**Who it is for and why**
- We are a small integrator fitting out laboratories and assembly rooms. Staff there spend hours carrying small parts between store and bench.
- We want a driverless vehicle with a six-axis arm and a wheeled rack of lidded trays that can be left behind. We build 50 a year, to order.

**What it must do**
- Carry at least 36 trays, each for contents of 160 x 160 x 25 mm and 3 kg.
- Lift 5 kg with the arm, tool included. Take at least three trays from the rack unaided; people may serve the rest by hand.
- Set a tray down on benches 750 to 950 mm high, its centre 200 mm in from the edge, with the vehicle standing 50 mm off.
- Travel at 0.7 m/s fully loaded, over 5% ramps.
- Run 4.5 hours per charge at an average of 400 W.

**What it must fit**
- Our tools: ISO 9409-1-50-4-M6.
- Our 48 V chargers.
- Our navigation software, which stops within 10 mm of its mark.
- A floor area of 1.4 x 1.0 m with the rack aboard and the arm parked.
- 300 kg at most, without tray contents.

**People and surroundings**
- Works indoors among staff: ISO 3691-4 for the vehicle, ISO 10218 for the arm.
- Arm to IP54, with nothing outside it for sleeves or trays to catch on.
- The rack, left alone and full on a 5% slope, stays put.

**Service**
- Our technicians repair any arm joint in our own workshop.
- With a flat battery, one person can free the rack by hand.

**Cost**
- Build cost up to €45,000; tooling up to €40,000 in all.

---

**What the rack asks of the vehicle**

I start with the rack, because it sets the size of everything else. Seven levels of six trays give 42 places. Full, they hold 42 × 3 = 126 kg of contents. The rack must stay behind for filling, so the vehicle drives under it.

The usual way to take a rack along is to lift it. That means raising about 190 kg, or 1,900 N, and carrying it on the vehicle's own wheels. Instead I leave the rack on its four castors and only couple it. Two 20 mm pins rise 60 mm into a plate under the rack, each on a 200 N actuator. The pin's nose is 6 mm across and the hole's mouth 29, so it finds its hole from 11.5 mm off. The castor hoods stand 12 mm clear of the vehicle on each side. Both suit a 10 mm error sideways; the heading error that the last 2 mm at the hoods allow has to be worked out.

The rear row of trays stands almost over the rear castors, so a rack with only that row filled tips easily. I make the lower front rail a solid 65 x 25 mm steel bar, 8.6 kg, low and far forward. By my estimate the rack then stands a 10° tilt. A hook on the vehicle lies over the same rail, so hard braking cannot pitch the rack off its pins.

Alone on a 5% slope, the full rack pulls with about 95 N. Springs lock two of its castors, and one docking pin lifts those locks as it rises.

**Where the arm stands**

On the deck at 280 mm, the shoulder would be at 432 mm. With 922 mm of reach it would get to 1,354 mm, below the top trays at 1,376. So the arm stands on a pedestal at 1,161 mm, which puts the shoulder at 1,313. From there it reaches over and down into the open top shelf, and forward to a bench. The bench target puts the tray's centre 513 mm ahead of the arm's axis.

The pedestal is two side frames milled from 25 mm plate, bolted from under the deck, with a sheet cabinet between them. The fan and four of the control units hang on one equipment plate.

**Six joints from two sizes**

A bought arm would go back to its maker for repair, which the brief rules out. I build the joints myself, in two sizes of three each. Six tailored sizes would be lighter, but would need six patterns and six sets of spares.

Each joint is a module: frameless motor, 100:1 strain wave gear, crossed roller bearing, brake and two encoder rings around a hollow shaft. One ring of screws holds it in its housing. Supply and bus pass through its 11 mm bore, so no cable runs outside the arm.

- **J2** has the hardest work. At full reach, 5 × 9.81 × 0.922 = 45 N m comes from the load, and I estimate 109 N m with the links. The motor gives 1.5 × 100 × 0.75 = 112. The joint is rated at 78 with a peak of 204, so full reach is for passing through. I estimate that 5 kg can be held without limit out to 690 mm.
- **J1** lifts nothing on a level floor, and **J3** sees 24 N m from the load; both use the same module.
- While a tray hangs level, **J4** sees 5 × 9.81 × 0.102 = 5 N m plus the wrist's own weight, against 9 rated, and **J5 and J6** carry almost nothing.
- The upper arm tube is 90 mm outside and 78 inside. At its turned-down ends, 204 N m over 28,000 mm³ is 7 MPa, and still under 10 nominal with the screw holes taken off. Trebled by the holes' notches it stays under 30, against some 95 in fatigue.

The tooling limit settles the housings. There are 150 of each size a year, too few to carry die-casting tools. Milled from solid, a large one starts as 5.2 kg of aluminium to leave a 4 mm shell. Sand casting in A356 needs one pattern per size and one for the elbow, and only the mouths, bores and screw holes are machined. Arm tubes, flanges and casings are turned from 6061, and caps are printed in PA12.

The gripper is a bought parallel unit with 150 N. Its fingers reach under the tray's ledge and cage its corners. In a 2.2 g stop a full tray pushes with 3.2 × 2.2 × 9.81 = 69 N. Gripper, fingers and full tray come to about 4.6 kg.

**Wheels that follow the floor, and an arm that needs a firm one**

Two driven wheels at the middle and four castors let the vehicle turn on the spot. With the castors 960 mm apart, the foot of a 5% ramp leaves a rigid middle wheel hanging 22 × 520/960 = 12 mm in the air. So each wheel sits on a swing arm that drops 16 mm and rises 13. Its spring gives 238 N, and the lever of 240 to 130 makes that 440 at the tyre, about 500 with the drive's own weight. The floors are 10 mm steel, some 18 kg each, to keep the castors down against those springs. The mass limit leaves room for that.

Each drive is rated at 22 N m, which is 293 N at the tyre. Climbing 5% fully loaded asks about 190 N from the pair, before rolling drag. Top speed is 900°/s on a 75 mm radius, 1.18 m/s; I limit it to 0.8 loaded.

Sprung wheels are a poor base for an arm. While it works, a caliper clamps each swing arm's tail with 600 N at 278 mm. That is 167 N m, enough to hold 1,280 N at the wheel.

The chassis is laser-cut S235, welded: two sills, four equal bulkheads, two floors. Skirts and covers are sheet. The front skirt is ABS, because a radar looks through it. The rack's posts, legs and remaining frame rails are sawn 25 mm tube. Trays and lids are formed from ABS sheet, 43 of each per machine.

**Power and wires**

A 48 V, 40 Ah battery lies at the rear, opposite the pedestal's weight. 10 mm² leads run through a 40 A breaker to fuses for wheels, arm and 24 V converter. In the arm, supply and bus go from board to board. Wires are gripped at both ends of each hollow joint, so they twist only in between.

**Building and mending it**

The chassis is welded and gets its wheels and power units. Then come deck and side frames, equipment plate, arm plate, arm, cabinet and rack. Joint modules are built on the bench. Two screws free the cabinet, which slides forward. A wheel comes out through the sill once its skirt is off, and the battery lifts out once the top plate and hatch are off. With a flat battery, a 4 mm key winds the pins down and a wing screw frees the castors.

**Check against the brief**

- Trays: met, 42 with 3 kg each, in a room of 175 x 175 x 29 mm.
- Arm load: met for bench work, 513 mm against 690. Beyond 690 mm, 5 kg may only pass through.
- Trays taken unaided: met with four, the two nearer rows of the top shelf, at most 587 mm from the arm's axis against 690. The other 38 are hand-served, which is the price of a closed, dense rack.
- Bench heights: met. The wrist works between 50 and 250 mm below the shoulder.
- Speed: met, 0.8 m/s, with 586 N rated against 190 and drag on the ramp.
- Ramps: met at the foot. A sharp crest asks for 12 mm of wheel rise. With 5° upward the swing arm would give 11, and a castor pair would go light there, so its stop slot allows 6°: 130 × sin 6° is a good 13 mm. The skirts hang 15 mm up and clear such a crest by 3, less what the castors' tyres give, which has to be worked out. To be tested.
- Run time: 1,920 Wh / 400 W = 4.8 h, so met with a new battery only. Once it has lost 7% of its capacity, the target is missed. It must grow to 50 Ah, which lasts until a quarter is lost (50 × 48 × 0.75 / 400 = 4.5 h). That adds about 5 kg, and its room in the bay has to be worked out.
- Tool face: met, four M6 on 50 mm and a 63 mm register. 48 V charging: not shown. The leads are for 15 A; the buyer has yet to give the chargers' current, end voltage and contacts.
- Docking error: to be tested. The pins find their holes from 11.5 mm off, but the castor locks lift only in the last 6 mm of the stroke, so the pins must first pull a locked rack into line. At a friction of 0.2 the 45° funnels turn their 2 x 200 N into 267 sideways, and the locks hold 265: the actuators must grow stronger, or the locks lift earlier.
- Floor area: met with the arm parked back over the rack, about 1,250 x 904 mm over buttons and hoods.
- Mass: estimated at 230 to 260 kg, and 5 more with the larger battery, to be weighed. Ballast may take it up to 300, no further.
- Rack on a slope: to be tested.
- Safety standards: not yet met in full. The leading scanner looks at 188 mm, but the three deck scanners look at 293, over a person lying down. Turning and leaving the rack are therefore held to 0.3 m/s, and each site's risk assessment must cover the rest. No site can do that for someone on the floor: front and flanks must be watched from 188 mm or lower too. Sills and bulkheads would shut these three in down there, so they must move out to the body's corners, and their view past the rack's legs and lock beam has to be checked. The arm has a two-channel stop, but ISO 10218 is not shown: its stopping distances and contact forces are still to be worked out and measured.
- Steadiness in an arm stop: I estimate 440 N m against 450 from the vehicle's weight. That is thin, and is tested first. Ballast must widen it, since the arm's brakes grip as hard at any speed: the mass limit leaves 35 kg, worth 35 × 9.81 × 0.218 = 75 N m with the castors 218 mm out from the middle. How much it takes has to be worked out before that test.
- IP54: to be tested.
- Nothing outside to catch on: met. The gripper's own lead would stand out 76 mm, so it is taken off and a sloped plug, 2 mm high, shuts its outlet. The tool flange feeds the gripper.
- Joint repair and hand release: met.
- Cost: not costed. Build and tooling must both be summed before release. Sand castings, two joint sizes, cut sheet and sawn tube serve it.

**To do next: the model that follows lacks these changes**

1. Settle scanners and ballast.
2. Then the battery and the docking force. All four hold up its release.

design.py (build123d, millimetres) builds the pieces and their assembly, and ends with product, the parts list, where each made piece names the folder of its shop programs. Its other words: bodies: what moves as one, the first standing still; joins: how the copies of a body hold; joints: a tree, each at 0 in the pose drawn; stops: copies that meet at the end of a range; couples: gears, screws, belts and cables; followers: pushed along until they touch; rolls: how it runs on the floor; springs: their two ends; order: each copy with the way it comes from, and how far; show: about six seconds of the product at work; along: threaded on before the wire is fixed; carries: the load of its use; yearly: how many are made in a year; spec: the ratings, loads, sizes and flows of such a product; drives: what moves each axis; tools: tool points with their payload; harnesses: wires and cables with their ends, holds and runs, cut to length; tolerances: datums, sizes and fits that matter, by piece. Part 1 of 5:

FILE: design.py
"""Mobile cobot with tray rack: a two-wheel vehicle, a pedestal with a six-axis 5 kg arm, and a castered rack of trays."""

import math
from collections import defaultdict
from types import SimpleNamespace

from build123d import *


# ---- Threads and fits
PITCH = {2.5: 0.45, 3: 0.5, 4: 0.7, 5: 0.8, 6: 1, 8: 1.25, 10: 1.5}
CLEAR = {2.5: 2.9, 3: 3.4, 4: 4.5, 5: 5.5, 6: 6.6, 8: 9, 10: 11}
SUNK = 2.24  # ISO 10642 head, in thread diameters
SINK = 0.3  # countersunk heads lie this far under a round skin
LOCATE, SLIP, EASY, TIGHT, BOND = 0.02, 0.04, 0.1, 0.04, 0.05  # on the diameter
LEAD_IN = 0.5
EDGE_BREAK, COVERED_HOLE = 0.3, 26  # on cut edges that a hand meets; holes up to this size lie under a head, a bezel or a weld
# Machine screws go in with medium thread lock, and the arm's spigots with flange sealant; neither is listed as a join

ARM_X, ARM_Z = 347, 1161
SHOULDER_HEIGHT, UPPER_ARM, FOREARM, TO_FLANGE = 152, 425, 395, 100
BASE_TURN, SHOULDER_LEAN, ELBOW_BEND, WRIST_TURN, TOOL_TURN = 8, -7.5, 99.5, 90, -16
FOOT_D, FOOT_CONE_D, FOOT_PCD, FOOT_FLANGE, FOOT_POCKET = 149, 138, 132, 9, 15
FOOT_DOWEL, FOOT_DOWEL_ANGLES, FOOT_DOWEL_UP, FOOT_SLOT = (8, 14), (0, 180), 6, 10  # one stands in a hole of the foot, one in a slot
UPPER_TUBE_D, UPPER_TUBE_BORE, COLLAR_BORE, COLLAR_HEIGHT = 90, 78, 89, 28
FOREARM_BORE = 62
ELBOW_REACH, ELBOW_LAND, ELBOW_WALL = 80, 12, 4

# ---- Arm
LARGE = SimpleNamespace(
    name="Large", d=116, wall=4, end=138, top=155, branch_d=114, branch_z=74, face=64,
    socket=96, spigot=10.5, recess=78, link_m=4, link_len=16, link_at=5.5, link_angles=[a for a in range(30, 360, 30) if a != 180],
    cross_z=8, cross_w=14, cross_d=110, cross_race=72, cross_bore=25, module_pcd=101, module_n=12, module_len=20,
    out_pcd=36, out_n=8, out_m=6, out_len=30, boss_d=45, boss_w=9, cup_d=62, cup_len=30,
    spline_d=85, spline_w=10, spline_pcd=75, spline_n=16, spline_m=4, spline_len=16,
    casing_d=92, shaft_d=25, seal_d=32, seal_w=4, ball_d=37, ball_w=7, ball_race=28.8,
    stator_d=76, shrink=0.09, stator_bore=48, stack=18, winding=4, lead_hole=7.5,
    brake_d=66, brake_w=12, brake_pcd=58, brake_m=3, brake_len=16, pillar_pcd=84, pillar=22, board_d=100, notch_r=44,
    plugs={"tube": ((-31, 13), 90), "branch": ((29, 21), 90), "wrist": ((12, 31), 0), "motor": ((0, -32), 0), "brake": ((-24, -31), 0), "winding": ((-15, -35), 0)})
SMALL = SimpleNamespace(
    name="Small", d=80, wall=3.5, end=103, top=119, branch_d=78, branch_z=57, face=45,
    socket=69, spigot=8, recess=56, link_m=3, link_len=10, link_at=4.3, link_angles=list(range(30, 360, 60)),
    cross_z=7, cross_w=10, cross_d=74, cross_race=44, cross_bore=15, module_pcd=65, module_n=6, module_len=16,
    out_pcd=22, out_n=10, out_m=3, out_len=20, boss_d=27, boss_w=6, cup_d=35.6, cup_len=21,
    spline_d=50, spline_w=6, spline_pcd=44, spline_n=8, spline_m=3, spline_len=12,
    casing_d=57, shaft_d=17, seal_d=23, seal_w=3, ball_d=26, ball_w=5, ball_race=19.9,
    stator_d=45, shrink=0.07, stator_bore=29, stack=10, winding=3, lead_hole=5.8,
    brake_d=42, brake_w=10, brake_pcd=36, brake_m=2.5, brake_len=12, pillar_pcd=51, pillar=20, board_d=68, notch_r=28,
    plugs={"tube": ((-23.5, 9), 90), "branch": ((23.3, 11), 270), "motor": ((0, -23.6), 180), "brake": ((-15.5, -21.5), 0)})
WEB_Z, HOUSING_START, LIP_SEAL_Z, LIP_SEAL_W = 1, 2.5, 3, 3
RUBBER_FIT, LIP_FIT = 0.3, 0.6  # rubber is drawn free, so far into its seat and its shaft
CASING_FLANGE, SEAT_FLANGE, HEAD_SINK, WAVE_SPRING = 3, 8, 3.2, 0.5
TUBE_D, CABLE_BORE, SHAFT_BORE, ENCODER_SEAT, FLAT = 13, 11, 14, 16, 0.4
TUBE_SEAL, LEAD_NOTCH, THICK_BUNDLE, THIN_BUNDLE = (19, 3), 10, 5.2, 2.9
RELIEF_LEN, RELIEF_HEAD, RELIEF_LIP = 7, 1.5, 0.7
ROTOR_TRACK, OUTPUT_TRACK, READ_AT = (30.5, 43.5), (17, 28.5), {"ROTOR": (18.4, 0), "OUTPUT": (11.2, 90)}  # nonius tracks, and their chips' radius and angle
READ_GAP, ROTOR_GAP = 1.3, 1.6  # from the board to the output ring and the rotor ring; the chips take 1 of it
# Both rings are set with a depth gauge from the pillars' tops, to 0.05: the output ring by its set screw, the rotor ring by a shim that is chosen from 0.1 to 1
SHIM_D, SHIM = 22, 0.5
ROTOR_HUB, OUTPUT_HUB, SET_SCREW = 4, 3.7, (2.5, 6)
CAP_RING, CAP_GAP, CAP_LIP, CAP_WALL, CAP_BOSS, CAP_SCREW_AT = 4, 2.8, 7.5, 2, (7.5, 8), 4.5
PILLAR_ANGLES, BRAKE_ANGLES, CAP_ANGLES = (90, 210, 330), (30, 150, 270), (75, 180, 285)
MOTOR_LEAD_ANGLE, BRAKE_LEAD_ANGLE = 262, 243
BOARD_T, BOARD_HOLE, BOARD_NOTCHES = 1.6, 10, ((0, 12), (255, 22))  # notches: angle, width
for j in (LARGE, SMALL):
    j.nose_d = j.shaft_d - 0.6
    j.track_d = j.shaft_d - 0.1  # the front bearing passes over the seal's track without touching it
    j.seat_d = j.shaft_d + 0.01
    j.stator_seat = j.stator_d - j.shrink  # the stator is shrunk in at 150 C, and is still tight at 80 C
    j.front_seat, j.rear_seat = j.ball_d + BOND / 2, j.ball_d + LOCATE / 2  # the front ring is bonded, the rear one slides under its wave spring
    j.module_angles = [MOTOR_LEAD_ANGLE + (k + 0.5) * 360 / j.module_n for k in range(j.module_n)]
    j.gear_z = j.cross_z + j.cross_w
    j.seat_z = j.gear_z + CASING_FLANGE
    j.wall_z = j.gear_z + j.cup_len
    j.spline_z = j.wall_z - j.spline_w
    j.seal_z = j.wall_z + 1
    j.rib_z = j.seal_z + j.seal_w
    j.front_z = j.rib_z + 1
    j.motor_z = j.front_z + j.ball_w
    j.stack_z = j.motor_z + 1 + j.winding
    j.lead_z = j.stack_z + j.stack + j.winding / 2
    j.rear_z = j.stack_z + j.stack + j.winding + 1
    j.casing_end = j.rear_z + 2
    j.brake_z = j.rear_z + j.ball_w + 2
    j.encoder_z = j.brake_z + j.brake_w + 0.5
    j.shoulder_z = j.encoder_z - SHIM
    j.board_z = j.brake_z + j.pillar
    j.track_z = j.board_z - READ_GAP
    j.branch = Pos(j.face, 0, j.branch_z) * Rot(0, 90, 0)
FOOT_HEIGHT = SHOULDER_HEIGHT - LARGE.branch_z
UPPER_SPAN = UPPER_ARM - 2 * LARGE.face
FORE_SPAN = FOREARM - ELBOW_REACH - SMALL.face
ELBOW_END = Pos(ELBOW_REACH, 0, -LARGE.face) * Rot(0, 90, 0)

# ---- Tool flange (ISO 9409-1-50-4-M6), gripper and tray
FLANGE_LEN, FLANGE_FLOOR = TO_FLANGE - SMALL.branch_z, 11
ISO_PCD, ISO_REGISTER, ISO_RECESS, ISO_DOWEL = 50, 63, 31.5, 6
TOOL_BOARD_D, TOOL_BOARD_PCD, TOOL_PILLAR, TOOL_BORE = 58, 48, 5, 14
TOOL_PLUGS = {"arm": ((0, 20), 0), "gripper": ((0, -18), 0)}
ADAPTER_T, GRIPPER_FOOT = 8, 3
GRIPPER = (30, 55, 104)
GRIPPER_SCREWS = [(x, y) for x in (-24, 24) for y in (-6, 6)]
JAW, JAW_Y, JAW_STROKE, JAW_SPARE = (22, 18, 5), 16, 25, 2  # the jaws shut on the tray before their stroke ends
JAW_OPEN = JAW_STROKE - JAW_SPARE
BAR_W, BAR_T = 24, 10
ARCH_SPAN, ARCH_HEIGHT, ARCH_W, ARCH_T, ARCH_R, ARCH_Y = 150, 74, 18, 12, 40, 103
TIP_LEN, TIP_T, LEG_SCREWS = 35, 5, (-4.2, 4.2)
CORNER_X, CORNER_Y, CORNER_LIP, CORNER_T, CORNER_UP, GRIP_PAD, GRIP_PAD_X = 91.5, 92.7, 6, 12, 12, (10, 3), 77
TRAY_RIM, TRAY_TOP, TRAY_BOTTOM, TRAY_PAD, TRAY_KEY = 193, 184, 178, 146, 100
TRAY_HEIGHT, PAD_HEIGHT, KEY_HEIGHT, TRAY_WALL = 41, 10, 3, 1.4
LID, LID_SKIRT, LID_WALL = 201, 12, 1.3

# ---- Base
BASE_L, BASE_W, BASE_BEVEL, SKIRT_Z, DECK_Z = 1220, 580, 22, 15, 280
DECK_T, DECK_EDGE, SKIRT_T, SKIRT_GAP = 8, 5, 3, 1
UNDER_DECK = DECK_Z - DECK_T
TOP_PLATE_X, TOP_PLATE_W, TOP_PLATE_T, TOP_POST = (-470, 150), 470, 8, 34
TOP_PLATE_Z = DECK_Z + TOP_POST + TOP_PLATE_T
TOP_POSTS, TOP_POST_TUBE = [(x, y) for x in (-380, 120) for y in (-190, 190)], (20, 5)
# Chassis, drives, battery, docking pins, sensors, and the rear face with its stop button
STEEL_T, FLOOR_T, FLOOR_Z = 3, 10, 96  # the floors are the ballast that keeps the castors down against the wheel springs
FLOOR_TOP = FLOOR_Z + FLOOR_T
SILL_Y, SILL_X, SILL_Z, SILL_FLANGE = 272, 580, 92, 25
WHEEL_ARCH = (170, 158)  # width and top: with the side skirt off, the wheel comes out through the sill
BAY_Y = SILL_Y - STEEL_T
TIE_POST, SKIRT_POSTS = (12, 105), ((72, 250), (255, 125))  # y, z on each side
BULKHEADS_X = (SKIRT_T + TIE_POST[1] + (STEEL_T - BASE_L) / 2, -170, 170, 570)
DRIVE_BAY = BULKHEADS_X[2] - STEEL_T / 2
CABLE_HOLES, CABLE_HOLE_D = ((225, 232), (62, 170)), 40  # y, z on each side
HIGH_WAY, MIDDLE_WAY, LOW_WAY, TIES_X = 244, 232, 220, (-330, 0, 270)
WAYS = {HIGH_WAY: TIES_X, MIDDLE_WAY: [x - 30 for x in TIES_X], LOW_WAY: TIES_X}
BATTERY_TIE = (-415, 1, LOW_WAY)
SILL_TIES = [(x, side, z) for side in (-1, 1) for z, xs in WAYS.items() for x in xs if x > -DRIVE_BAY or z == HIGH_WAY or (z, side) == (MIDDLE_WAY, -1)] + [BATTERY_TIE]
DECK_SCREWS, SKIRT_SCREWS = ([(x, side * y) for x in (-530, -265, 0, 265, 530) for side in (-1, 1)] for y in (257, 280))
SKIRT_LUG, SKIRT_IN, BUFFER_D, BUFFERS_X, BUFFER_Z = (12, 40), BASE_W / 2 - SKIRT_T, 20, (-450, -130, 130, 450), SILL_Z + 14
# Openings (x from, x to, width) under the cabinet, and under the hatch over battery, pin actuators and drives: each unit comes out with the deck in place
DECK_OPENINGS = [(195, 555, 310), (245, 435, 392), (-492, -178, 300), (-360, -178, 450), (-142, 168, 260)]
HATCH, HATCH_T, HATCH_SCREWS, DRIVER_HOLE = [(-520, 175, 320), (-367, -170, 466)], 2, [(x, y) for x in (-508, -160, 160) for y in (-145, 145)], 11
WHEEL_D, WHEEL_W, WHEEL_Y = 150, 44, 210
CHEEK_Y, CHEEK_T, SWING_Y, SWING_T = 180, 8, 190, 10
PIVOT_X, PIVOT_DROP, PIVOT_D, BUSH_D, BUSH_FLANGE = 130, 33, 12, 16, 2  # the pivot lies low, so that a pulling wheel keeps its load
STOP_AT, SWING = (100, 50), (-7, 6)  # the wheel drops 16 and rises 13: foot and crest of a 5% ramp ask 12 each
PIVOT_TUBE, PIVOT_SHOULDER, STOP_SHOULDER, PIVOT_PLAY = (25, 57), 70, 16, 0.5
LUG_Y = SWING_Y + PIVOT_TUBE[1] + BUSH_FLANGE + PIVOT_PLAY
MOTOR_PCD, MOTOR_PILOT, HUB_PCD, HUB_PILOT = 78, 62, 36, 20
SPRING_X, SPRING_Y, SPRING_Z = -110, 222, 80
SPRING_D, SPRING_WIRE, SPRING_FITTED, SPRING_FREE, SPRING_COILS = 40, 4, 110, 167, 13  # 500 N on each wheel, and 270 at full drop
SEAT_W, SEAT_T, PEG = 44, 6, (30, 10)
SEAT_REACH = SPRING_Y - CHEEK_Y - CHEEK_T
# While the wheel brakes hold, a caliper clamps the tail of each swing arm with 600 N. The whole vehicle, 450 N m, then stands against a brake stop of the arm, 440 at most
BLADE_R, BLADE_ANGLE = (266, 290), 18
CALIPER_X, CALIPER_W, CALIPER_Z, CALIPER_GAP, CALIPER_HOLE, CALIPER_SCREWS = (-200, -137), 92, 40, 1, 7.5, [(-186, -38), (-186, 38)]
CALIPERS = [Pos(0, side * (SWING_Y + SWING_T / 2), 0) for side in (-1, 1)]
CHEEK_TIES = [(x, side, 172) for side in (-1, 1) for x in (-90, 40)]
CASTORS = [(x, y) for x in (-440, 520) for y in (-218, 218)]
CASTOR_HOLES = [(x, y) for x in (-24, 24) for y in (-24, 24)]
BASE_CASTOR = SimpleNamespace(name="Base castor", wheel=75, width=26, trail=26, height=FLOOR_Z)
BATTERY, BATTERY_X, BATTERY_FOOT = (300, 250, 160), -336, 4
BATTERY_SCREWS = [(x, y) for x in (-135, 135) for y in (-136, 136)]
PIN_X, PIN_Y, PIN_D, PIN_STROKE, PIN_Z, PIN_LEN = -225, 182, 20, 60, 300, 126
GUIDE_D, GUIDE_BORE, GUIDE_PCD, ACTUATOR, COUPLING = 30, PIN_D + 0.25, 42, (60, 44, 128), (18, 22)
PINS = [Pos(PIN_X, side * PIN_Y, 0) * Rot(0, 0, 90 + 90 * side) for side in (-1, 1)]
# Without power, a long 4 mm key winds each pin down from the rack's lowest shelf, through docking plate, guide, top plate and hatch
WIND_AT, WIND_KEY, WIND_HOLE = 21, 4, 7
# The rack's front rail slides under a hook as the vehicle docks, so that the rack cannot pitch off its pins
HOOK_X, HOOK_Y, HOOK_W, HOOK_T, HOOK_PLAY, HOOK_SCREWS = (100, 128, 172), 50, 50, 4, 12, [(112, 0), (138, 0)]  # x: foot, lip, back
BREAKER, CHARGER, RADAR = (60, 60, 75), (90, 40, 30), (140, 22, 85)
# One scanner looks low through the rear face, one out of each toe notch, and one along both flanks from under the top plate. The radar watches the strip ahead
SCANNER, SCANNER_HEAD, SCAN_Z = (80, 80, 60), (68, 35), FLOOR_TOP + 82
BRACKET, BRACKET_Z = (112, 72, 40), UNDER_DECK - 1 - SCANNER[2]
DECK_SCANNERS = [(BULKHEADS_X[k] - (STEEL_T + BRACKET[0]) / 2, y) for k, y in ((3, -205), (3, 205), (2, 0))]
BRACKET_SCREWS, BRACKET_SCREW_Z = (-14, 14), BRACKET_Z - 25
FRONT_SKIRT_T, SKIRT_BOSS_D, REAR_STOP, KNOB_Z = 5, 20, (-130, 232), FLOOR_TOP + 52
FLOOR_END = 596

# ---- Pedestal
FRAME_Y, FRAME_T, FRAME_BACK, FRAME_INNER, FRAME_EDGE, FRAME_BEVEL = 205, 25, 180, 246, 2, 22
PLATFORM_FRONT, PLATFORM_UNDER, PLATFORM_R, COVER_T, FASCIA_X = 450, 1105, 32, 2, 405
BRACE_TOP, TOE_X, TOE_TOP, TOE_UNDER, HEEL_X = 572, 590, 400, 312, 458
WINDOW = [(273, 387, 8), (376, 387, 8), (367, 441, 8), (273, 441, 8)]
HOOD_SCREW, FILTER_T, CABINET_Y = (343, 365), 24, FRAME_Y - 1
FRAME_BOLTS_X, COVER_SCREWS_Z = (205, 320, 430), (330, 720, 1090)
CABINET_BACK, CABINET_FRONT, CABINET_TOP, CABINET_R, CABINET_T = 238, 600, 1102, 112, 1.5
ROUND_PORT, ROUND_PORT_D, OVAL_PORT, OVAL_PORT_SIZE, PORT_DEPTH = (516, 986), 100, (520, 542), (70, 36), 8
SWITCH_AT, KEY_AT, SWITCH_D, BLANK_AT, BLANK_D = (478, 1055), (478, 975), 22.3, (299, 599), 14
PORT_SCREWS = [(406, 537), (485, 468), (565, 469)]
AERIAL_AT, AERIAL_D, CAMERA_SLOT = (352, 150), 66, (58, 13)
UNDERCUT, UNDERCUT_ANGLE, UNDERCUT_W = 18, 25, 384  # the fascia's lower edge is bent in
TOP_STOP_AT = (258, 85)  # a mushroom on the platform, in reach from both sides
# Arm plate, ledgers, equipment plate, tie bars, and the stop button and key switch on the far side
ARM_PLATE_X, ARM_PLATE_T, LEDGER = (220, 438), 15, (190, 20, 36)
LEDGER_X, LEDGER_UP, LEDGER_SIDE = 310, (-78, 0, 78), (-55, -25, 25, 55)
LEDGER_Z = ARM_Z - ARM_PLATE_T - LEDGER[2] / 2
PANEL_X, PANEL_T, PANEL_Z, PANEL_FLANGE, PANEL_SCREWS_Z = 232, 4, (480, 1070), 42, (520, 1030)
PANEL_SCREW_X, FAN_AT, FAN_HOLES, FAN_T, GUARD_T = 204, (135, 770), 71.5, 25, 1
TIE_BAR, TIE_BARS_Z, TIE_POST_Y, TIE_MOUNT = (18, 4), (495, 675, 1055), 185, (19, 5)

# ---- Rack
# A front post and the upright of the door frame beside it are one tube
RACK_BACK, RACK_FRONT, RACK_Y, RACK_UNDER, RACK_TOP = -630, 192, 362, 422, 1544
POST, POST_WALL, POST_R, LEG_Z, REAR_LEG_X = 25, 2, 3, 148, -495
FRONT_RAIL_X, FRONT_RAIL_W = 120, 65  # it is solid: with only its rear row filled, the rack then stands a tilt of 10 degrees
POST_Y, RACK_INNER = RACK_Y - POST / 2, RACK_Y - POST
POSTS_X = (RACK_BACK + POST / 2, RACK_FRONT - POST / 2)
RACK_X, RACK_OPENING = (RACK_BACK + RACK_FRONT) / 2, RACK_FRONT - RACK_BACK - 2 * POST
LEVELS = [460 + 152 * k for k in range(7)]
SHELF_T, RAIL_HEIGHT, RAIL_LEDGE, RAIL_SCREW_Z, RIVET_Y = 2, 44, 24, 26, 322
TRAYS_X, TRAY_Y = [RACK_X + 246 * k for k in (-1, 0, 1)], 155
CARRIER_W, CARRIER_LIP, CARRIER_TAB, TAB_OFFSET = 190, 12, (14, 25), 28
MULLION, RACK_PILOT = (36, 4), 3.8
TRACK, GROOVE, GROOVE_Y, TRACK_FLOOR = (16, 12), 4.8, 3.6, 2
TRACK_Y, PANE_T, DOOR_W, HANDLE_Z = RACK_Y - 10, 4, 400, 1066
DOOR_Z = RACK_UNDER + POST + TRACK_FLOOR
DOOR_H = RACK_TOP - POST - TRACK_FLOOR - 2.5 - DOOR_Z
STILE, STILE_GRIP, STILE_RIB, STILE_PANE, DOOR_MAGNET = (38, 8.6), (7, 28), (3, 10), 30, (6, 3)  # grip and magnet
PANE_SCREWS_Y, END_PANE_T, HANDLE_H = (-290, 0, 290), 3, 16
HOOD_D, HOOD_Z, HOOD_WALL, HOOD_Y, HOOD_PCD, HOOD_SEAM = 150, (28, 134), 2.5, 377, 72, 0.3  # set out from the legs, to clear the vehicle by 12
HOOD_AHEAD = HOOD_Y - POST_Y
RACK_FOOT_D, RACK_NECK, RACK_STEM_D, PLUG_T, LEG_POCKET, HOOD_TURN = 98, (62, 8), 30, 12, 5, -20
LEG_END = LEG_Z - LEG_POCKET
RACK_CASTOR = SimpleNamespace(name="Rack castor", wheel=63, width=22, trail=18, height=86)
LOCK_CASTOR = SimpleNamespace(**{**vars(RACK_CASTOR), "name": "Lock castor"})
DOCK_PLATE, DOCK_FUNNEL = (110, 6), 29  # the pins find their holes from 11 mm off
# The floor lock: springs in the two far castors lock their wheels and swivels, 200 N each, which holds the rack against a push of 265 N; a 5% slope pulls with 95.
# The far docking pin lifts both plungers by a bar and a beam as it rises; a wing screw does the same by hand
LOCK_Y, LOCK_LIFT, LOCK_BAR, LOCK_PLAY, LOCK_SCREWS = 322, 6, 20, 0.5, [(0, -5), (0, 5)]
LOCK_ARM, LOCK_COLLAR, LOCK_LUG, LOCK_BEAM, LOCK_BEAM_Z, LOCK_GUIDE_Z = (25, 8), (36, 6), (30, 6), 20, 172, 212
PLUNGER_D, PLUNGER_HOLE, PLUNGER_PAD, PLUNGERS_X = 4, 5.5, (12, 3), [x + HOOD_AHEAD for x in (REAR_LEG_X, POSTS_X[1])]
PLUNGER_TOP, RELEASE_Y, RELEASE_LEN = LOCK_BEAM_Z + LOCK_BEAM + 7, 280, 30
PIN_TOP, DOCK_Z = PIN_Z + COUPLING[1] + PIN_LEN, RACK_UNDER + 3

# ---- Bought control units: size, and sockets on the lid as name: (plug, x, y)
UNITS = {
    "Arm controller": ((245, 180, 44.5), {"arm": ("JST VH 6", 0, 60), "supply": ("XT60", -100, -60), "net": ("RJ45", -40, -60), "stop": ("pluggable 3.81 4", 60, -60)}),
    "Computer": ((180, 120, 55), {"net": ("RJ45", 20, 40), "camera": ("USB-A", 50, 40), "aerial": ("SMA", 75, 40), "supply": ("pluggable 5.08 2", -50, -40),
                                  "bus": ("pluggable 3.81 3", 10, -40), "safety": ("RJ45", 60, -40)}),
    "Safety controller": ((170, 100, 60), {"net": ("RJ45", -60, 30), "arm": ("pluggable 3.81 4", -20, 30), "fan": ("JST XH 2", 20, 30), "stop": ("Micro-Fit 2x2", 60, 30),
                                           "supply": ("pluggable 5.08 2", -70, -5), "key": ("JST XH 3", -40, 0), "near stop": ("Micro-Fit 2x2", 0, 4), "top stop": ("Micro-Fit 2x2", 40, 4),
                                           "pin 1": ("Micro-Fit 2x2", -45, -32), "scanner": ("Micro-Fit 2x3", -10, -32), "module": ("pluggable 3.81 4", 25, -32), "pin 2": ("Micro-Fit 2x2", 60, -32)}),
    "Converter": ((110, 80, 40), {"computer": ("pluggable 5.08 2", 0, 22), "safety": ("pluggable 5.08 2", 35, -5), "supply": ("XT30", -10, -24)}),
    "Safety module": ((150, 80, 36), {"bus": ("pluggable 3.81 4", 10, 25), "drive": ("Micro-Fit 2x5", -25, 25), "scanner 4": ("Micro-Fit 2x3", -58, 25), "stop": ("Micro-Fit 2x2", -10, -25),
                                      "scanner 2": ("Micro-Fit 2x3", 25, -25), "scanner 3": ("Micro-Fit 2x3", 40, 28), "radar": ("Micro-Fit 2x3", 62, 15),
                                      "coil": ("Micro-Fit 2x2", 35, 0), "sounder": ("JST XH 2", -55, -15)}),
    "Wheel driver": ((160, 100, 36), {"motor 1": ("Mini-Fit 2x5", -55, 28), "motor 2": ("Mini-Fit 2x5", 55, 28), "supply": ("XT60", 45, -30), "bus": ("pluggable 3.81 3", -30, -30),
                                     "battery": ("pluggable 3.81 3", 68, -5), "safety": ("Micro-Fit 2x5", 0, 0),
                                     "caliper 1": ("Micro-Fit 2x1", -22, 34), "caliper 2": ("Micro-Fit 2x1", 22, 34)}),
    "Contactor": ((70, 60, 60), {"in": ("XT60", -20, -14), "out": ("XT60", -20, 16), "coil": ("pluggable 3.81 4", 20, 14)}),
    "Fuse block": ((130, 80, 36), {"battery": ("SB50", 0, -24), "wheels": ("XT60", 45, 20), "arm": ("XT60", -45, 20), "converter": ("XT30", 0, 20)}),
    "Charge diode": ((60, 40, 25), {"in": ("XT60", -15, 0), "out": ("XT60", 15, 0)}),
    "Sounder": ((44, 44, 25), {"io": ("JST XH 2", 0, 0)}),
}
SOCKETS = {"JST VH 6": (24.1, 9), "JST XH 2": (7.7, 6.1), "JST XH 3": (10.2, 6.1), "JST PH 4": (10.2, 4.9), "XT60": (16, 8.6), "XT30": (10.6, 5.6), "SB50": (36, 16.4), "RJ45": (14, 13.4), "USB-A": (16.4, 8.4),
           "SMA": (9.4, 9.4), "Micro-Fit 2x1": (7.3, 4.3), "Micro-Fit 2x2": (7.3, 7.3), "Micro-Fit 2x3": (10.3, 7.3), "Mini-Fit 2x5": (22.6, 10), "pluggable 5.08 2": (10.6, 15.4),
           "Micro-Fit 2x5": (16.3, 7.3), "pluggable 3.81 3": (12.6, 11.6), "pluggable 3.81 4": (16.4, 11.6)}  # their mouths
EAR, EAR_T, SHROUD = 14, 2, 2

FLIP = Rot(180, 0, 0)
ON_FLOOR = (Align.CENTER, Align.CENTER, Align.MIN)
HANGING = (Align.CENTER, Align.CENTER, Align.MAX)


# ======== Features that many pieces share ========

def outline(corners, plane=Plane.XY):
    """A sketch through corners (u, v), or (u, v, radius) where the corner is round."""
    area = sum(a[0] * b[1] - a[1] * b[0] for a, b in zip(corners, [*corners[1:], corners[0]]))
    with BuildSketch(plane) as sketch:
        Polygon(*[c[:2] for c in (corners if area > 0 else corners[::-1])], align=None)
        for u, v, radius in (c for c in corners if len(c) == 3):
            fillet(sketch.vertices().sort_by_distance((u, v, 0))[0], radius)
    return sketch.sketch


def oblong(u0, u1, v0, v1, radius=0, plane=Plane.XY):
    return outline([(u, v, radius) if radius else (u, v) for u, v in ((u0, v0), (u1, v0), (u1, v1), (u0, v1))], plane)


def square(size, radius, z):
    return oblong(-size / 2, size / 2, -size / 2, size / 2, radius, Plane.XY.offset(z))


def half_section(steps):
    """The sketch of a round piece through (diameter, z), or (diameter, z, chamfer)."""
    points, corners = [Vector(s[0] / 2, s[1]) for s in steps], []
    for k, (step, point) in enumerate(zip(steps, points)):
        beside = (points[k - 1], points[(k + 1) % len(points)])
        corners += [point + (other - point).normalized() * step[2] for other in beside] if len(step) == 3 else [point]
    return outline([(p.X, p.Y) for p in corners], Plane.XZ)


def folded(path, t, radius, plane):
    """The section of a bent sheet. The path runs along its outside and turns left at each bend; radius is the inner one."""
    points = [Vector(*p) for p in path]
    lefts = [Vector(0, 0, 1).cross(b - a).normalized() for a, b in zip(points, points[1:])]
    inner = [p + (a + b) * (t / (1 + a.dot(b))) for p, a, b in zip(points, [lefts[0], *lefts], [*lefts, lefts[-1]])]
    side = lambda line, r: [(p.X, p.Y, r) if 0 < k < len(line) - 1 else (p.X, p.Y) for k, p in enumerate(line)]
    return outline(side(points, radius + t) + side(inner, radius)[::-1], plane)


def disc(d, z0, z1, bore=0, mode=Mode.ADD):
    revolve(half_section([(bore, z0), (d, z0), (d, z1), (bore, z1)]), Axis.Z, mode=mode)


def block(x0, x1, y0, y1, z0, z1, radius=0, mode=Mode.ADD):
    extrude(oblong(x0, x1, y0, y1, radius, Plane.XY.offset(z0)), z1 - z0, mode=mode)


def facing(point, way):
    """A place whose z points out of a face."""
    return Plane(origin=point, x_dir=(0, 1, 0) if way[0] else (1, 0, 0), z_dir=way).location


def spots(points, z, down=False):
    return [Pos(x, y, z) * (FLIP if down else Pos()) for x, y in points]


def circle_of(angles, pcd, z, down=False):
    """Places on a pitch circle: at the given angles, or so many evenly spaced, half a step off the x axis."""
    if isinstance(angles, int):
        angles = [(k + 0.5) * 360 / angles for k in range(angles)]
    return spots([polar(pcd / 2, a) for a in angles], z, down)


def polar(r, angle, *z):
    return (r * math.cos(math.radians(angle)), r * math.sin(math.radians(angle)), *z)


def radial(angles, d, z):
    return [Rot(0, 0, a) * Pos(d / 2, 0, z) * Rot(0, 90, 0) for a in angles]


def holes(places, d, depth, above=0):
    with Locations(*[p * Pos(0, 0, above) for p in places]):
        Cylinder(d / 2, depth + above, align=HANGING, mode=Mode.SUBTRACT)


def sunk_holes(places, m, depth):
    """Clearance holes for ISO 10642 screws."""
    holes(places, CLEAR[m], depth)
    with Locations(*[p * Pos(0, 0, 0.5) for p in places]):
        Cone(m / 2, SUNK * m / 2 + 0.5, (SUNK - 1) * m / 2 + 0.5, align=HANGING, mode=Mode.SUBTRACT)


def blind_holes(places, d, depth):
    holes(places, d, depth)
    with Locations(*[p * Pos(0, 0, -depth) * FLIP for p in places]):
        Cone(d / 2, 0, 0.3 * d, align=ON_FLOOR, mode=Mode.SUBTRACT)


def blind_threads(places, m, engaged):
    """Tapped 1.5 pitches past the screw's tip, and drilled 2 pitches further."""
    holes(places, m, engaged + 1.5 * PITCH[m])
    blind_holes(places, m - PITCH[m], engaged + 3.5 * PITCH[m])


def rims(wires):
    return [e for wire in wires if wire.length > math.pi * COVERED_HOLE for e in wire.edges()]


def is_cut(face, t):
    """A face that runs through the sheet is a strip, one thickness wide."""
    lengths = [e.length for e in face.edges()]
    return any(math.isclose(length, t) for length in lengths) and 2 * face.area < t * sum(lengths)


def break_sheet_edges(sheet, t, size):
    """On both faces, through the bends. The blank is cut square, with size 0, and is brushed before it is bent; its round is drawn as a chamfer"""
    if size:
        cut = sheet.faces().filter_by(lambda face: is_cut(face, t))
        raw = set(cut.edges())
        chamfer([e for face in sheet.faces() if face not in cut for e in rims(face.wires()) if e in raw], size)


def break_plate_edges(front, back, size):
    """The openings on both faces of a milled plate, and the outline on its back."""
    if size:
        chamfer(rims([*front.inner_wires(), *back.wires()]), size)


def break_ends(stock):
    """Sawn ends are deburred by hand, inside and outside."""
    low, *_, high = stock.edges().group_by(Axis.Z)
    chamfer(low + high, EDGE_BREAK)


def socket(place, plug):
    """The shroud and mouth of a bought unit's socket."""
    w, h = SOCKETS[plug]
    with Locations(place * Pos(0, 0, SHROUD)):
        Box(w + 2, h + 2, SHROUD + 1, align=HANGING)
        Box(w, h, 1, align=HANGING, mode=Mode.SUBTRACT)


def link_screws(j, face=Pos()):
    """The ring of radial screws that holds a spigot in the socket under that face."""
    return [face * p for p in radial(j.link_angles, j.branch_d - 2 * SINK, -j.link_at)]


def plain_ring(d, bore, z0, z1):
    with BuildPart() as ring:
        disc(d, z0, z1, bore)
    return ring.part


# ======== Standard parts ========

def make_screw(standard, m, length):
    cap_d, key = {2.5: (4.5, 2), 3: (5.5, 2.5), 4: (7, 3), 5: (8.5, 4), 6: (10, 5), 8: (13, 6)}[m]
    head = {"ISO4762": [(m, 0), (cap_d, 0), (cap_d, m, 0.1 * m), (0, m)],
            "ISO7380": [(m, 0), (1.9 * m, 0), (1.9 * m, 0.08 * m), (1.73 * m, 0.22 * m), (1.3 * m, 0.42 * m), (0.8 * m, 0.55 * m), (0, 0.55 * m)],
            "ISO10642": [(m, -(SUNK - 1) * m / 2), (SUNK * m, 0), (0, 0)]}[standard]
    with BuildPart() as screw:
        revolve(half_section([(0, -length), (m, -length, 0.12 * m), *head]), Axis.Z)
        with BuildSketch(Plane.XY.offset(head[-1][1])):
            RegularPolygon((key if standard == "ISO4762" else 0.62 * m) / 2, 6, major_radius=False)
        extrude(amount=-0.4 * m, mode=Mode.SUBTRACT)
    return screw.part


def make_tapping_screw(d, length):
    with BuildPart() as screw:
        revolve(half_section([(0, -length), (0.2 * d, -length), (d, 0.8 * d - length), (d, 0), (1.9 * d, 0), (1.9 * d, 0.48 * d), (1.28 * d, 0.83 * d), (0, 0.83 * d)]), Axis.Z)
        for x, y in ((d / 2, 0.4), (0.4, d / 2)):
            block(-x, x, -y, y, 0.3 * d, d, mode=Mode.SUBTRACT)
    return screw.part


def make_pillar(length):
    """A hexagon pillar, M3 male and female."""
    with BuildPart() as pillar:
        with BuildSketch():
            RegularPolygon(5 / 2, 6, major_radius=False)
        extrude(amount=length)
        disc(3, -pillar_stud(length), 0)
        holes([Pos(0, 0, length)], 3, min(length - 0.4, 7))
    return pillar.part


def pillar_stud(length):
    return {LARGE.pillar: 12, SMALL.pillar: 10, TOOL_PILLAR: 5}[length]


def make_rivet():
    with BuildPart() as rivet:
        grip = 2 * SHELF_T
        revolve(half_section([(0, 2.4), (4, 1.8), (7, 0), (4, 0), (4, -grip), (7, -grip), (4, -grip - 1.8), (0, -grip - 2.4)]), Axis.Z)
    return rivet.part


def make_clinch_nut():
    with BuildPart() as nut:
        revolve(half_section([(5, -0.9), (6.4, -0.9), (6.4, 0), (8.7, 0), (8.7, 2), (5, 2)]), Axis.Z)
    return nut.part


def make_nut(m, flats, high):
    with BuildPart() as nut:
        with BuildSketch():
            RegularPolygon(flats / 2, 6, major_radius=False)
            Circle(m / 2, mode=Mode.SUBTRACT)
        extrude(amount=high)
    return nut.part


def make_wing_screw():
    """DIN 316, M8."""
    with BuildPart() as screw:
        revolve(half_section([(0, -RELEASE_LEN), (8, -RELEASE_LEN, 1), (8, 0), (16, 0), (12.5, 10), (0, 10)]), Axis.Z)
        for side in (-1, 1):
            extrude(outline([(side * 4, 1), (side * 8, 1), (side * 21, 14, 5), (side * 12, 22, 5), (side * 4, 9)], Plane.XZ), 1.5, both=True)
    return screw.part


def make_washer():
    return plain_ring(15, 5.3, 0, 1)


def make_dowel(d, length):
    with BuildPart() as dowel:
        revolve(half_section([(0, 0), (d, 0, d / 10), (d, length, d / 10), (0, length)]), Axis.Z)
    return dowel.part


def make_set_screw():
    m, length = SET_SCREW
    with BuildPart() as screw:
        revolve(half_section([(0, -length), (m, -length, 0.12 * m), (m, 0), (0, 0)]), Axis.Z)
        with BuildSketch():
            RegularPolygon(1.3 / 2, 6, major_radius=False)
        extrude(amount=-2.3, mode=Mode.SUBTRACT)
    return screw.part


# ======== Arm joints: each piece in two sizes, in the joint's own frame ========

def housing_skin(j):
    with BuildPart() as skin:
        disc(j.d, HOUSING_START, j.end)
        with Locations(j.branch):
            Cylinder(j.branch_d / 2, j.face, align=HANGING)
    return skin.part


def housing_room(j):
    """The cored room: barrel and branch, less the flange that the drive module is screwed to."""
    with BuildPart() as room:
        with Locations(j.branch * Pos(0, 0, -j.spigot)):
            Cylinder(j.branch_d / 2 - j.wall, j.face - j.spigot, align=HANGING)
        fillet(room.edges().sort_by(Axis.X)[-1], 2)
        disc(j.d - 2 * j.wall, j.seat_z, j.end)
        disc(2 * j.d, 0, j.seat_z + SEAT_FLANGE, mode=Mode.SUBTRACT)
    return room.part


def cap_screws(j):
    return radial(CAP_ANGLES, j.d - 2 * SINK, j.end - CAP_SCREW_AT)


def lead_notch(j):
    """The motor's leads pass the seat flange here as the module goes in."""
    with BuildSketch(Plane.XY.offset(j.seat_z)) as notch:
        with Locations(Rot(0, 0, MOTOR_LEAD_ANGLE) * Pos(j.d / 2 - j.wall - 0.5 - LEAD_NOTCH, 0)):
            SlotOverall(2 * LEAD_NOTCH, LEAD_NOTCH)
    return notch.sketch


def make_housing(j):
    with BuildPart() as housing:
        add(housing_skin(j))
        add(housing_room(j), mode=Mode.SUBTRACT)
        bore_with_lead_in(Pos(0, 0, HOUSING_START) * FLIP, j.cross_d, j.seat_z - HOUSING_START)
        disc(j.casing_d + 1, j.seat_z, j.seat_z + SEAT_FLANGE, mode=Mode.SUBTRACT)
        extrude(lead_notch(j), SEAT_FLANGE, mode=Mode.SUBTRACT)
        bore_with_lead_in(Pos(0, 0, j.end), j.cross_d, CAP_LIP + 0.3)
        bore_with_lead_in(j.branch, j.socket, j.spigot + 1)
        holes(circle_of(j.module_angles, j.module_pcd, j.seat_z, down=True), 3, SEAT_FLANGE)
        sunk_holes(link_screws(j, j.branch), j.link_m, (j.branch_d - j.socket) / 2)
        sunk_holes(cap_screws(j), 3, j.wall)
    return housing.part


def bore_with_lead_in(place, d, depth):
    holes([place], d, depth)
    with Locations(place):
        Cone(d / 2, d / 2 + LEAD_IN, LEAD_IN, align=HANGING, mode=Mode.SUBTRACT)


def make_output_flange(j):
    """One pilot centres the bearing's inner ring and, beyond it, the flexspline."""
    land_z, pilot, pilot_end = j.cross_z - 0.7, j.cross_bore - LOCATE / 2, j.gear_z + 4
    with BuildPart() as flange:
        revolve(half_section([(TUBE_D + BOND, WEB_Z), (j.recess, WEB_Z), (j.recess, -j.spigot, LEAD_IN), (j.socket - EASY, -j.spigot, LEAD_IN), (j.socket - EASY, 0),
                              (j.branch_d, 0), (j.branch_d, 1.8), (j.cross_d - 8, 1.8), (j.cross_d - 8, land_z, 0.3), (j.cross_race - 4, land_z), (j.cross_race - 4, j.cross_z),
                              (pilot, j.cross_z), (pilot, pilot_end, 0.3), (TUBE_D + BOND, pilot_end, 0.2)]), Axis.Z)
        holes(circle_of(j.out_n, j.out_pcd, WEB_Z, down=True), CLEAR[j.out_m], j.cross_z - WEB_Z)
        holes(link_screws(j), j.link_m, (j.branch_d - j.recess) / 2 + 1)
    return flange.part


def make_output_tube(j, stock=0):
    """Shields the wires from the rotor and carries the output encoder ring. It is bonded into the flange on a mandrel, to run true.
    stock: left on the outside, which is ground after hardening, for the seal's lip and the ring."""
    d, lead = TUBE_D + stock, 0.4 + stock / 2
    with BuildPart() as tube:
        revolve(half_section([(CABLE_BORE, WEB_Z, 0.3), (d, WEB_Z, lead), (d, j.track_z, lead), (CABLE_BORE, j.track_z, 0.3)]), Axis.Z)
    return tube.part


def make_strain_relief(bundle):
    """Grips the wires on the joint's axis: one by its groove in the board, one in the tube's mouth. Its slit is drawn shut"""
    body, groove, top = CABLE_BORE + RUBBER_FIT, RELIEF_LIP + BOARD_T, RELIEF_LEN + RELIEF_HEAD
    with BuildPart() as bush:
        revolve(half_section([(bundle, 0, 0.8), (body, 0, 0.4), (body, RELIEF_LIP), (BOARD_HOLE, RELIEF_LIP), (BOARD_HOLE, groove), (body, groove), (body, RELIEF_LEN),
                              (TUBE_D + 1, RELIEF_LEN), (TUBE_D + 1, top), (bundle, top, 0.8)]), Axis.Z)
    return bush.part


def make_motor_casing(j):
    seat = j.stator_seat
    with BuildPart() as casing:
        revolve(half_section([(j.spline_d, j.gear_z, LEAD_IN), (j.cross_d - LOCATE, j.gear_z), (j.cross_d - LOCATE, j.seat_z, LEAD_IN), (j.casing_d, j.seat_z),
                              (j.casing_d, j.casing_end, LEAD_IN), (seat, j.casing_end, 0.3), (seat, j.stack_z), (j.stator_d - 2, j.stack_z), (j.stator_d - 2, j.motor_z),
                              (j.front_seat, j.motor_z, 0.3), (j.front_seat, j.front_z), (j.seal_d - 2, j.front_z), (j.seal_d - 2, j.rib_z), (j.seal_d, j.rib_z),
                              (j.seal_d, j.seal_z, 0.3), (j.cup_d + 2, j.seal_z), (j.cup_d + 2, j.wall_z), (j.spline_d, j.wall_z)]), Axis.Z)
        holes(circle_of(j.module_angles, j.module_pcd, j.seat_z), CLEAR[3], CASING_FLANGE)
        blind_threads(circle_of(j.spline_n, j.spline_pcd, j.wall_z, down=True), j.spline_m, j.spline_len - j.spline_w)
        blind_threads(circle_of(PILLAR_ANGLES, j.pillar_pcd, j.casing_end), 3, 5)
        holes(radial([MOTOR_LEAD_ANGLE], j.casing_d, j.lead_z), j.lead_hole, (j.casing_d - j.stator_d) / 2 + 1)
    return casing.part


def make_lead_bush(j):
    return plain_ring(j.lead_hole + RUBBER_FIT, j.lead_hole - 1.4, (j.stator_d - j.casing_d) / 2, 0)


def make_rear_plate(j):
    pilot, floor = j.stator_seat - LOCATE, j.rear_z + j.ball_w + WAVE_SPRING
    with BuildPart() as plate:
        revolve(half_section([(j.rear_seat, j.rear_z, 0.3), (pilot, j.rear_z, 0.3), (pilot, j.casing_end), (j.casing_d, j.casing_end), (j.casing_d, j.brake_z, 0.3),
                              (j.ball_d - 4, j.brake_z), (j.ball_d - 4, floor), (j.rear_seat, floor)]), Axis.Z)
        holes(circle_of(PILLAR_ANGLES, j.pillar_pcd, j.brake_z), CLEAR[3], j.brake_z - j.casing_end)
        holes(circle_of(BRAKE_ANGLES, j.brake_pcd, j.brake_z), j.brake_m, j.brake_z - j.rear_z)
    return plate.part


def make_rotor_shaft(j, stock=0):
    """stock: left on the bearing seats and the seal's track for grinding."""
    nose, seat, middle, end = j.nose_d, j.seat_d + stock, j.shaft_d + 2.5, j.encoder_z + ROTOR_HUB
    track = seat if stock else j.track_d
    cone = 2 * (track - nose)  # leads the seal's lip on
    with BuildPart() as shaft:
        revolve(half_section([(SHAFT_BORE, j.spline_z), (nose, j.spline_z, 0.3), (nose, j.wall_z), (track, j.wall_z + cone), (track, j.front_z), (seat, j.front_z),
                              (seat, j.motor_z), (middle, j.motor_z), (middle, j.rear_z), (seat, j.rear_z), (seat, j.shoulder_z, 0.1),
                              (ENCODER_SEAT - LOCATE, j.shoulder_z), (ENCODER_SEAT - LOCATE, end, 0.3), (SHAFT_BORE, end)]), Axis.Z)
        for x, z0, z1 in shaft_flats(j):
            block(x, middle, -middle, middle, z0, z1, mode=Mode.SUBTRACT)
    return shaft.part


def shaft_flats(j):
    """The flats that drive the wave generator and the brake's hub: distance from the axis, from, to."""
    return [(j.nose_d / 2 - FLAT, j.spline_z, j.wall_z), (j.shaft_d / 2 - FLAT, j.brake_z + 1.2, j.shoulder_z)]


def flatted_hub(d, shaft, z0, z1):
    with BuildPart() as hub:
        disc(d, z0, z1, shaft + BOND)
        block((shaft + BOND) / 2 - FLAT, shaft / 2 + 1, -4, 4, z0, z1)
    return hub.part


def make_cap(j):
    rim, lip = j.end + CAP_GAP, j.cross_d - 0.5
    with BuildPart() as cap:
        disc(j.d, rim, j.top)
        fillet(cap.edges().group_by(Axis.Z)[-1], 2.5)
        disc(lip, j.end - CAP_LIP, rim)
        disc(lip - 2 * CAP_WALL, j.end - CAP_LIP, j.top - CAP_WALL, mode=Mode.SUBTRACT)
        with Locations(*[Rot(0, 0, a) * Pos((lip - CAP_BOSS[0] - 1) / 2, 0, j.end - CAP_LIP) for a in CAP_ANGLES]):
            Box(CAP_BOSS[0] - 1, CAP_BOSS[1], CAP_LIP, align=ON_FLOOR)
        holes(cap_screws(j), 2.4, 12)
    return cap.part


def make_cap_ring(j):
    """Closed-cell silicone foam, drawn free; the cap squeezes it by 30%."""
    return plain_ring(j.d - 0.4, j.cross_d - 0.5, -CAP_RING / 2, CAP_RING / 2)


def make_drive_board(j):
    with BuildPart() as board:
        with BuildSketch():
            Circle(j.board_d / 2)
            Circle(BOARD_HOLE / 2, mode=Mode.SUBTRACT)
            for angle, width in BOARD_NOTCHES:
                with Locations(Rot(0, 0, angle) * Pos(j.notch_r + 10, 0)):
                    RectangleRounded(20, width, 1.5, mode=Mode.SUBTRACT)
        extrude(amount=BOARD_T)
        holes(circle_of(PILLAR_ANGLES, j.pillar_pcd, BOARD_T), 3.2, BOARD_T)
    return board.part


def make_stator(j):
    z0, z1, coil, inner = j.stack_z, j.stack_z + j.stack, j.stator_d - 4, j.stator_bore + 2
    with BuildPart() as stator:
        disc(j.stator_d, z0, z1, j.stator_bore)
        disc(coil, z0 - j.winding, z1 + j.winding, inner)
    return stator.part


def make_rotor(j):
    return plain_ring(j.stator_bore - 1, j.shaft_d + 2.5 + BOND, j.stack_z, j.stack_z + j.stack)


def make_circular_spline(j):
    with BuildPart() as spline:
        revolve(half_section([(j.cup_d + 0.2, j.spline_z), (j.spline_d, j.spline_z), (j.spline_d, j.wall_z, LEAD_IN), (j.cup_d + 0.2, j.wall_z)]), Axis.Z)
        holes(circle_of(j.spline_n, j.spline_pcd, j.wall_z), CLEAR[j.spline_m], j.spline_w)
    return spline.part


def make_flexspline(j):
    back = j.gear_z + 2.5
    with BuildPart() as cup:
        revolve(half_section([(j.cross_bore, j.gear_z, 0.3), (j.boss_d, j.gear_z), (j.boss_d, back), (j.cup_d, back), (j.cup_d, j.wall_z), (j.cup_d - 1.2, j.wall_z),
                              (j.cup_d - 1.2, back + 0.6), (j.boss_d, back + 0.6), (j.boss_d, j.gear_z + j.boss_w), (j.cross_bore, j.gear_z + j.boss_w)]), Axis.Z)
        holes(circle_of(j.out_n, j.out_pcd, j.gear_z, down=True), j.out_m, j.boss_w)
    return cup.part

def make_wave_generator(j):
    """Its collar holds the seal that keeps the gear's grease out of the hollow shaft."""
    (d, w), z = TUBE_SEAL, j.spline_z
    with BuildPart() as cam:
        add(flatted_hub(j.cup_d - 1.4, j.nose_d, z, j.wall_z))
        revolve(half_section([(SHAFT_BORE + 1, z), (SHAFT_BORE + 1, z - 1), (d, z - 1), (d, z - 1 - w, 0.3), (j.shaft_d + 6, z - 1 - w), (j.shaft_d + 6, z)]), Axis.Z)
    return cam.part


def make_cross_roller_outer(j):
    with BuildPart() as ring:
        disc(j.cross_d, j.cross_z, j.gear_z, j.cross_race + 0.1)
        places = circle_of(j.module_angles, j.module_pcd, j.cross_z, down=True)
        holes(places, CLEAR[3], j.cross_w)
        holes(places, 6, HEAD_SINK)
    return ring.part


def make_cross_roller_inner(j):
    with BuildPart() as ring:
        revolve(half_section([(j.cross_bore, j.cross_z, LEAD_IN), (j.cross_race, j.cross_z), (j.cross_race, j.gear_z), (j.cross_bore, j.gear_z)]), Axis.Z)
        holes(circle_of(j.out_n, j.out_pcd, j.gear_z), CLEAR[j.out_m], j.cross_w)
    return ring.part


def raceway(j, play=0):
    return [(j.ball_race + play + rise, j.ball_w / 2 + z) for rise, z in ((0, -1.2), (1.6, -0.5), (1.6, 0.5), (0, 1.2))]


def make_bearing_outer(j):
    with BuildPart() as ring:
        revolve(half_section([(j.ball_race + 0.1, 0), (j.ball_d, 0, 0.3), (j.ball_d, j.ball_w, 0.3), (j.ball_race + 0.1, j.ball_w), *raceway(j, 0.1)[::-1]]), Axis.Z)
    return ring.part


def make_bearing_inner(j):
    with BuildPart() as ring:
        revolve(half_section([(j.shaft_d, 0), (j.ball_race, 0), *raceway(j), (j.ball_race, j.ball_w), (j.shaft_d, j.ball_w)]), Axis.Z)
    return ring.part


def make_wave_spring(j):
    # It stands 1.5 high when free, and is drawn as the room that it is pressed into
    return plain_ring(j.ball_d - 1, j.ball_d - 4.5, j.rear_z + j.ball_w, j.rear_z + j.ball_w + WAVE_SPRING)


def make_shaft_seal(j):
    return lip_seal(j.seal_d, j.track_d, j.seal_z, j.seal_w)


def make_tube_seal():
    return lip_seal(TUBE_SEAL[0], TUBE_D, -1 - TUBE_SEAL[1], TUBE_SEAL[1])


def make_output_seal(j):
    return lip_seal(j.cross_d, j.cross_d - 8, LIP_SEAL_Z, LIP_SEAL_W)


def lip_seal(d, shaft, z, width):
    rim, lip = d + RUBBER_FIT, shaft - LIP_FIT
    with BuildPart() as seal:
        revolve(half_section([(shaft + 1.5, z), (rim, z), (rim, z + width), (shaft + 1.5, z + width), (lip, z + 0.6 * width), (lip, z + 0.4 * width)]), Axis.Z)
    return seal.part


def make_brake_magnet(j):
    top = j.brake_z + j.brake_w
    with BuildPart() as magnet:
        disc(j.brake_d, j.brake_z, top, j.shaft_d + 7)
        disc(j.brake_pcd - 7, j.brake_z + 1, j.brake_z + 6.4, mode=Mode.SUBTRACT)
        holes(circle_of(BRAKE_ANGLES, j.brake_pcd, top), CLEAR[j.brake_m], j.brake_w)
        holes(circle_of(BRAKE_ANGLES, j.brake_pcd, top), 2 * j.brake_m - 0.2, HEAD_SINK)
    return magnet.part


def hub_square(j, play=0):
    with BuildSketch(Plane.XY.offset(j.brake_z + 1.2)) as drive:
        Circle((j.shaft_d + 6 + play) / 2)
        Rectangle(j.shaft_d + 3 + play, j.shaft_d + 3 + play, mode=Mode.INTERSECT)
    return drive.sketch


def make_brake_hub(j):
    with BuildPart() as hub:
        add(flatted_hub(j.brake_d, j.shaft_d, j.brake_z + 1.2, j.shoulder_z - 0.5))
        extrude(hub_square(j), j.brake_w, mode=Mode.INTERSECT)
    return hub.part


def make_brake_disc(j):
    """It floats on the hub's square, so that both its faces grip, and comes off with the brake."""
    with BuildPart() as lining:
        disc(j.brake_pcd - 8, j.brake_z + 1.2, j.brake_z + 6.2)
        extrude(hub_square(j, EASY), j.brake_w, mode=Mode.SUBTRACT)
    return lining.part


def hub_screw(bore, z):
    """The set screw of an encoder ring's hub, with its tip on the shaft."""
    return radial([0], bore + 2 * SET_SCREW[1], z)[0]


ROTOR_SCREW, OUTPUT_SCREW = hub_screw(ENCODER_SEAT - LOCATE, ROTOR_HUB / 2), hub_screw(TUBE_D, -OUTPUT_HUB / 2)


def make_rotor_encoder_ring():
    (inner, outer), top = ROTOR_TRACK, LARGE.board_z - ROTOR_GAP - LARGE.encoder_z
    with BuildPart() as ring:
        revolve(half_section([(ENCODER_SEAT, 0, 0.2), (outer, 0), (outer, top), (inner, top), (inner, ROTOR_HUB), (ENCODER_SEAT, ROTOR_HUB)]), Axis.Z)
        holes([ROTOR_SCREW], SET_SCREW[0], SET_SCREW[1] + 1, above=outer / 2)
        holes(radial([90], outer, LARGE.track_z - LARGE.encoder_z - OUTPUT_HUB / 2), 1.8, (outer - inner) / 2 + 1)  # the key's way to the output ring
    return ring.part


def make_encoder_shim():
    return plain_ring(SHIM_D, ENCODER_SEAT, 0, SHIM)


def make_output_encoder_ring():
    with BuildPart() as ring:
        disc(OUTPUT_TRACK[1], -OUTPUT_HUB, 0, TUBE_D + LOCATE / 2)
        holes([OUTPUT_SCREW], SET_SCREW[0], SET_SCREW[1] + 1, above=OUTPUT_TRACK[1] / 2)
    return ring.part


# ======== Arm links ========

def dowel_slot():
    with BuildSketch() as slot:
        with PolarLocations(FOOT_PCD / 2, 1, FOOT_DOWEL_ANGLES[1]):
            SlotOverall(FOOT_SLOT, FOOT_DOWEL[0] + LOCATE)
    return slot.sketch


def make_foot():
    j, neck = LARGE, FOOT_HEIGHT - 14
    with BuildPart() as foot:
        revolve(half_section([(110, 0, LEAD_IN), (FOOT_D, 0, LEAD_IN), (FOOT_D, FOOT_FLANGE - 3), (FOOT_CONE_D, FOOT_FLANGE + 3), (j.branch_d, neck), (j.branch_d, FOOT_HEIGHT),
                              (j.socket, FOOT_HEIGHT, LEAD_IN), (j.socket, neck), (104, neck - 4), (110, 30)]), Axis.Z)
        with BuildSketch(Plane.XY.offset(FOOT_FLANGE)):
            with PolarLocations(FOOT_PCD / 2 + 10, 4, 45):
                SlotCenterToCenter(20, FOOT_POCKET)
        extrude(amount=FOOT_HEIGHT, mode=Mode.SUBTRACT)
        holes(circle_of(4, FOOT_PCD, FOOT_FLANGE), CLEAR[8], FOOT_FLANGE)
        dowel = circle_of(FOOT_DOWEL_ANGLES[:1], FOOT_PCD, 0, down=True)
        holes(dowel, FOOT_DOWEL[0], FOOT_DOWEL_UP + 1)
        blind_holes(dowel, FOOT_DOWEL[0] - 0.2, FOOT_DOWEL_UP + 1.5)
        extrude(dowel_slot(), FOOT_DOWEL_UP + 1, mode=Mode.SUBTRACT)
        sunk_holes(link_screws(j, Pos(0, 0, FOOT_HEIGHT)), j.link_m, 10)
    return foot.part


def make_collar():
    j = LARGE
    with BuildPart() as collar:
        revolve(half_section([(COLLAR_BORE, -j.spigot), (j.socket - EASY, -j.spigot, LEAD_IN), (j.socket - EASY, 0), (j.branch_d, 0), (j.branch_d, 12),
                              (UPPER_TUBE_D + 5, COLLAR_HEIGHT), (COLLAR_BORE, COLLAR_HEIGHT, LEAD_IN)]), Axis.Z)
        holes(link_screws(j), CLEAR[j.link_m], 14)
    return collar.part


def make_upper_arm_tube():
    j, seat = LARGE, COLLAR_BORE - EASY
    end = [(UPPER_TUBE_BORE, -j.spigot), (seat, -j.spigot, LEAD_IN), (seat, COLLAR_HEIGHT), (UPPER_TUBE_D, COLLAR_HEIGHT)]
    with BuildPart() as tube:
        revolve(half_section(end + [(d, UPPER_SPAN - z, *edge) for d, z, *edge in end[::-1]]), Axis.Z)
        holes(link_screws(j) + link_screws(j, Pos(0, 0, UPPER_SPAN) * FLIP), j.link_m, 20)
    return tube.part


def elbow_body(wall=0):
    """The reducing bend between the two sockets: circles that fan through a quarter turn."""
    r0, r1, x1 = LARGE.branch_d / 2, SMALL.branch_d / 2, ELBOW_REACH - ELBOW_LAND
    with BuildPart() as bend:
        for angle in range(0, 91, 10):
            c, s = polar(1, angle)
            outer = Vector(x1 - (x1 + r0) * c, 0, -ELBOW_LAND - (LARGE.face + r1 - ELBOW_LAND) * s)
            inner = Vector(x1 - (x1 - r0) * c, 0, -ELBOW_LAND - (LARGE.face - r1 - ELBOW_LAND) * s)
            across = (inner - outer).normalized()
            outer -= across * 12 * (2 * s * c) ** 2  # the heel is fuller than an ellipse
            with BuildSketch(Plane((inner + outer) / 2, x_dir=across, z_dir=Vector(0, 1, 0).cross(across))):
                Circle((inner - outer).length / 2 - wall)
        loft()
    return bend.part


def make_elbow():
    with BuildPart() as elbow:
        add(elbow_body())
        add(elbow_body(ELBOW_WALL), mode=Mode.SUBTRACT)
        for j, face in ((LARGE, Pos()), (SMALL, ELBOW_END)):
            with BuildSketch(face):
                Circle(j.branch_d / 2)
                Circle(j.socket / 2, mode=Mode.SUBTRACT)
            extrude(amount=-ELBOW_LAND)
            bore_with_lead_in(face, j.socket, j.spigot)
            sunk_holes(link_screws(j, face), j.link_m, 10)
    return elbow.part


def make_forearm_tube():
    j, spigot = SMALL, SMALL.socket - EASY
    with BuildPart() as tube:
        revolve(half_section([(FOREARM_BORE, -j.spigot), (spigot, -j.spigot, LEAD_IN), (spigot, 0), (j.branch_d, 0), (j.branch_d, FORE_SPAN), (spigot, FORE_SPAN),
                              (spigot, FORE_SPAN + j.spigot, LEAD_IN), (FOREARM_BORE, FORE_SPAN + j.spigot)]), Axis.Z)
        holes(link_screws(j) + link_screws(j, Pos(0, 0, FORE_SPAN) * FLIP), j.link_m, 10)
    return tube.part


# ======== Tool flange and gripper ========

def make_tool_flange():
    j, face, floor = SMALL, -FLANGE_LEN, FLANGE_FLOOR - FLANGE_LEN
    with BuildPart() as flange:
        revolve(half_section([(j.socket, 0, LEAD_IN), (j.branch_d, 0), (j.branch_d, -20), (j.branch_d - 1.6, -20.8), (j.branch_d - 1.6, face + 4, 3), (ISO_REGISTER, face + 4),
                              (ISO_REGISTER, face, LEAD_IN), (ISO_RECESS, face, LEAD_IN), (ISO_RECESS, face + 6), (TOOL_BORE, face + 6), (TOOL_BORE, floor, 1),
                              (66, floor), (66, -j.spigot - 1), (j.socket, -j.spigot - 1)]), Axis.Z)
        holes(circle_of(4, ISO_PCD, floor), 6, FLANGE_FLOOR)
        holes(circle_of([90], ISO_PCD, floor), ISO_DOWEL, FLANGE_FLOOR)
        blind_threads(circle_of([0, 180], TOOL_BOARD_PCD, floor), 3, 5)
        sunk_holes(link_screws(j), j.link_m, 6)
    return flange.part
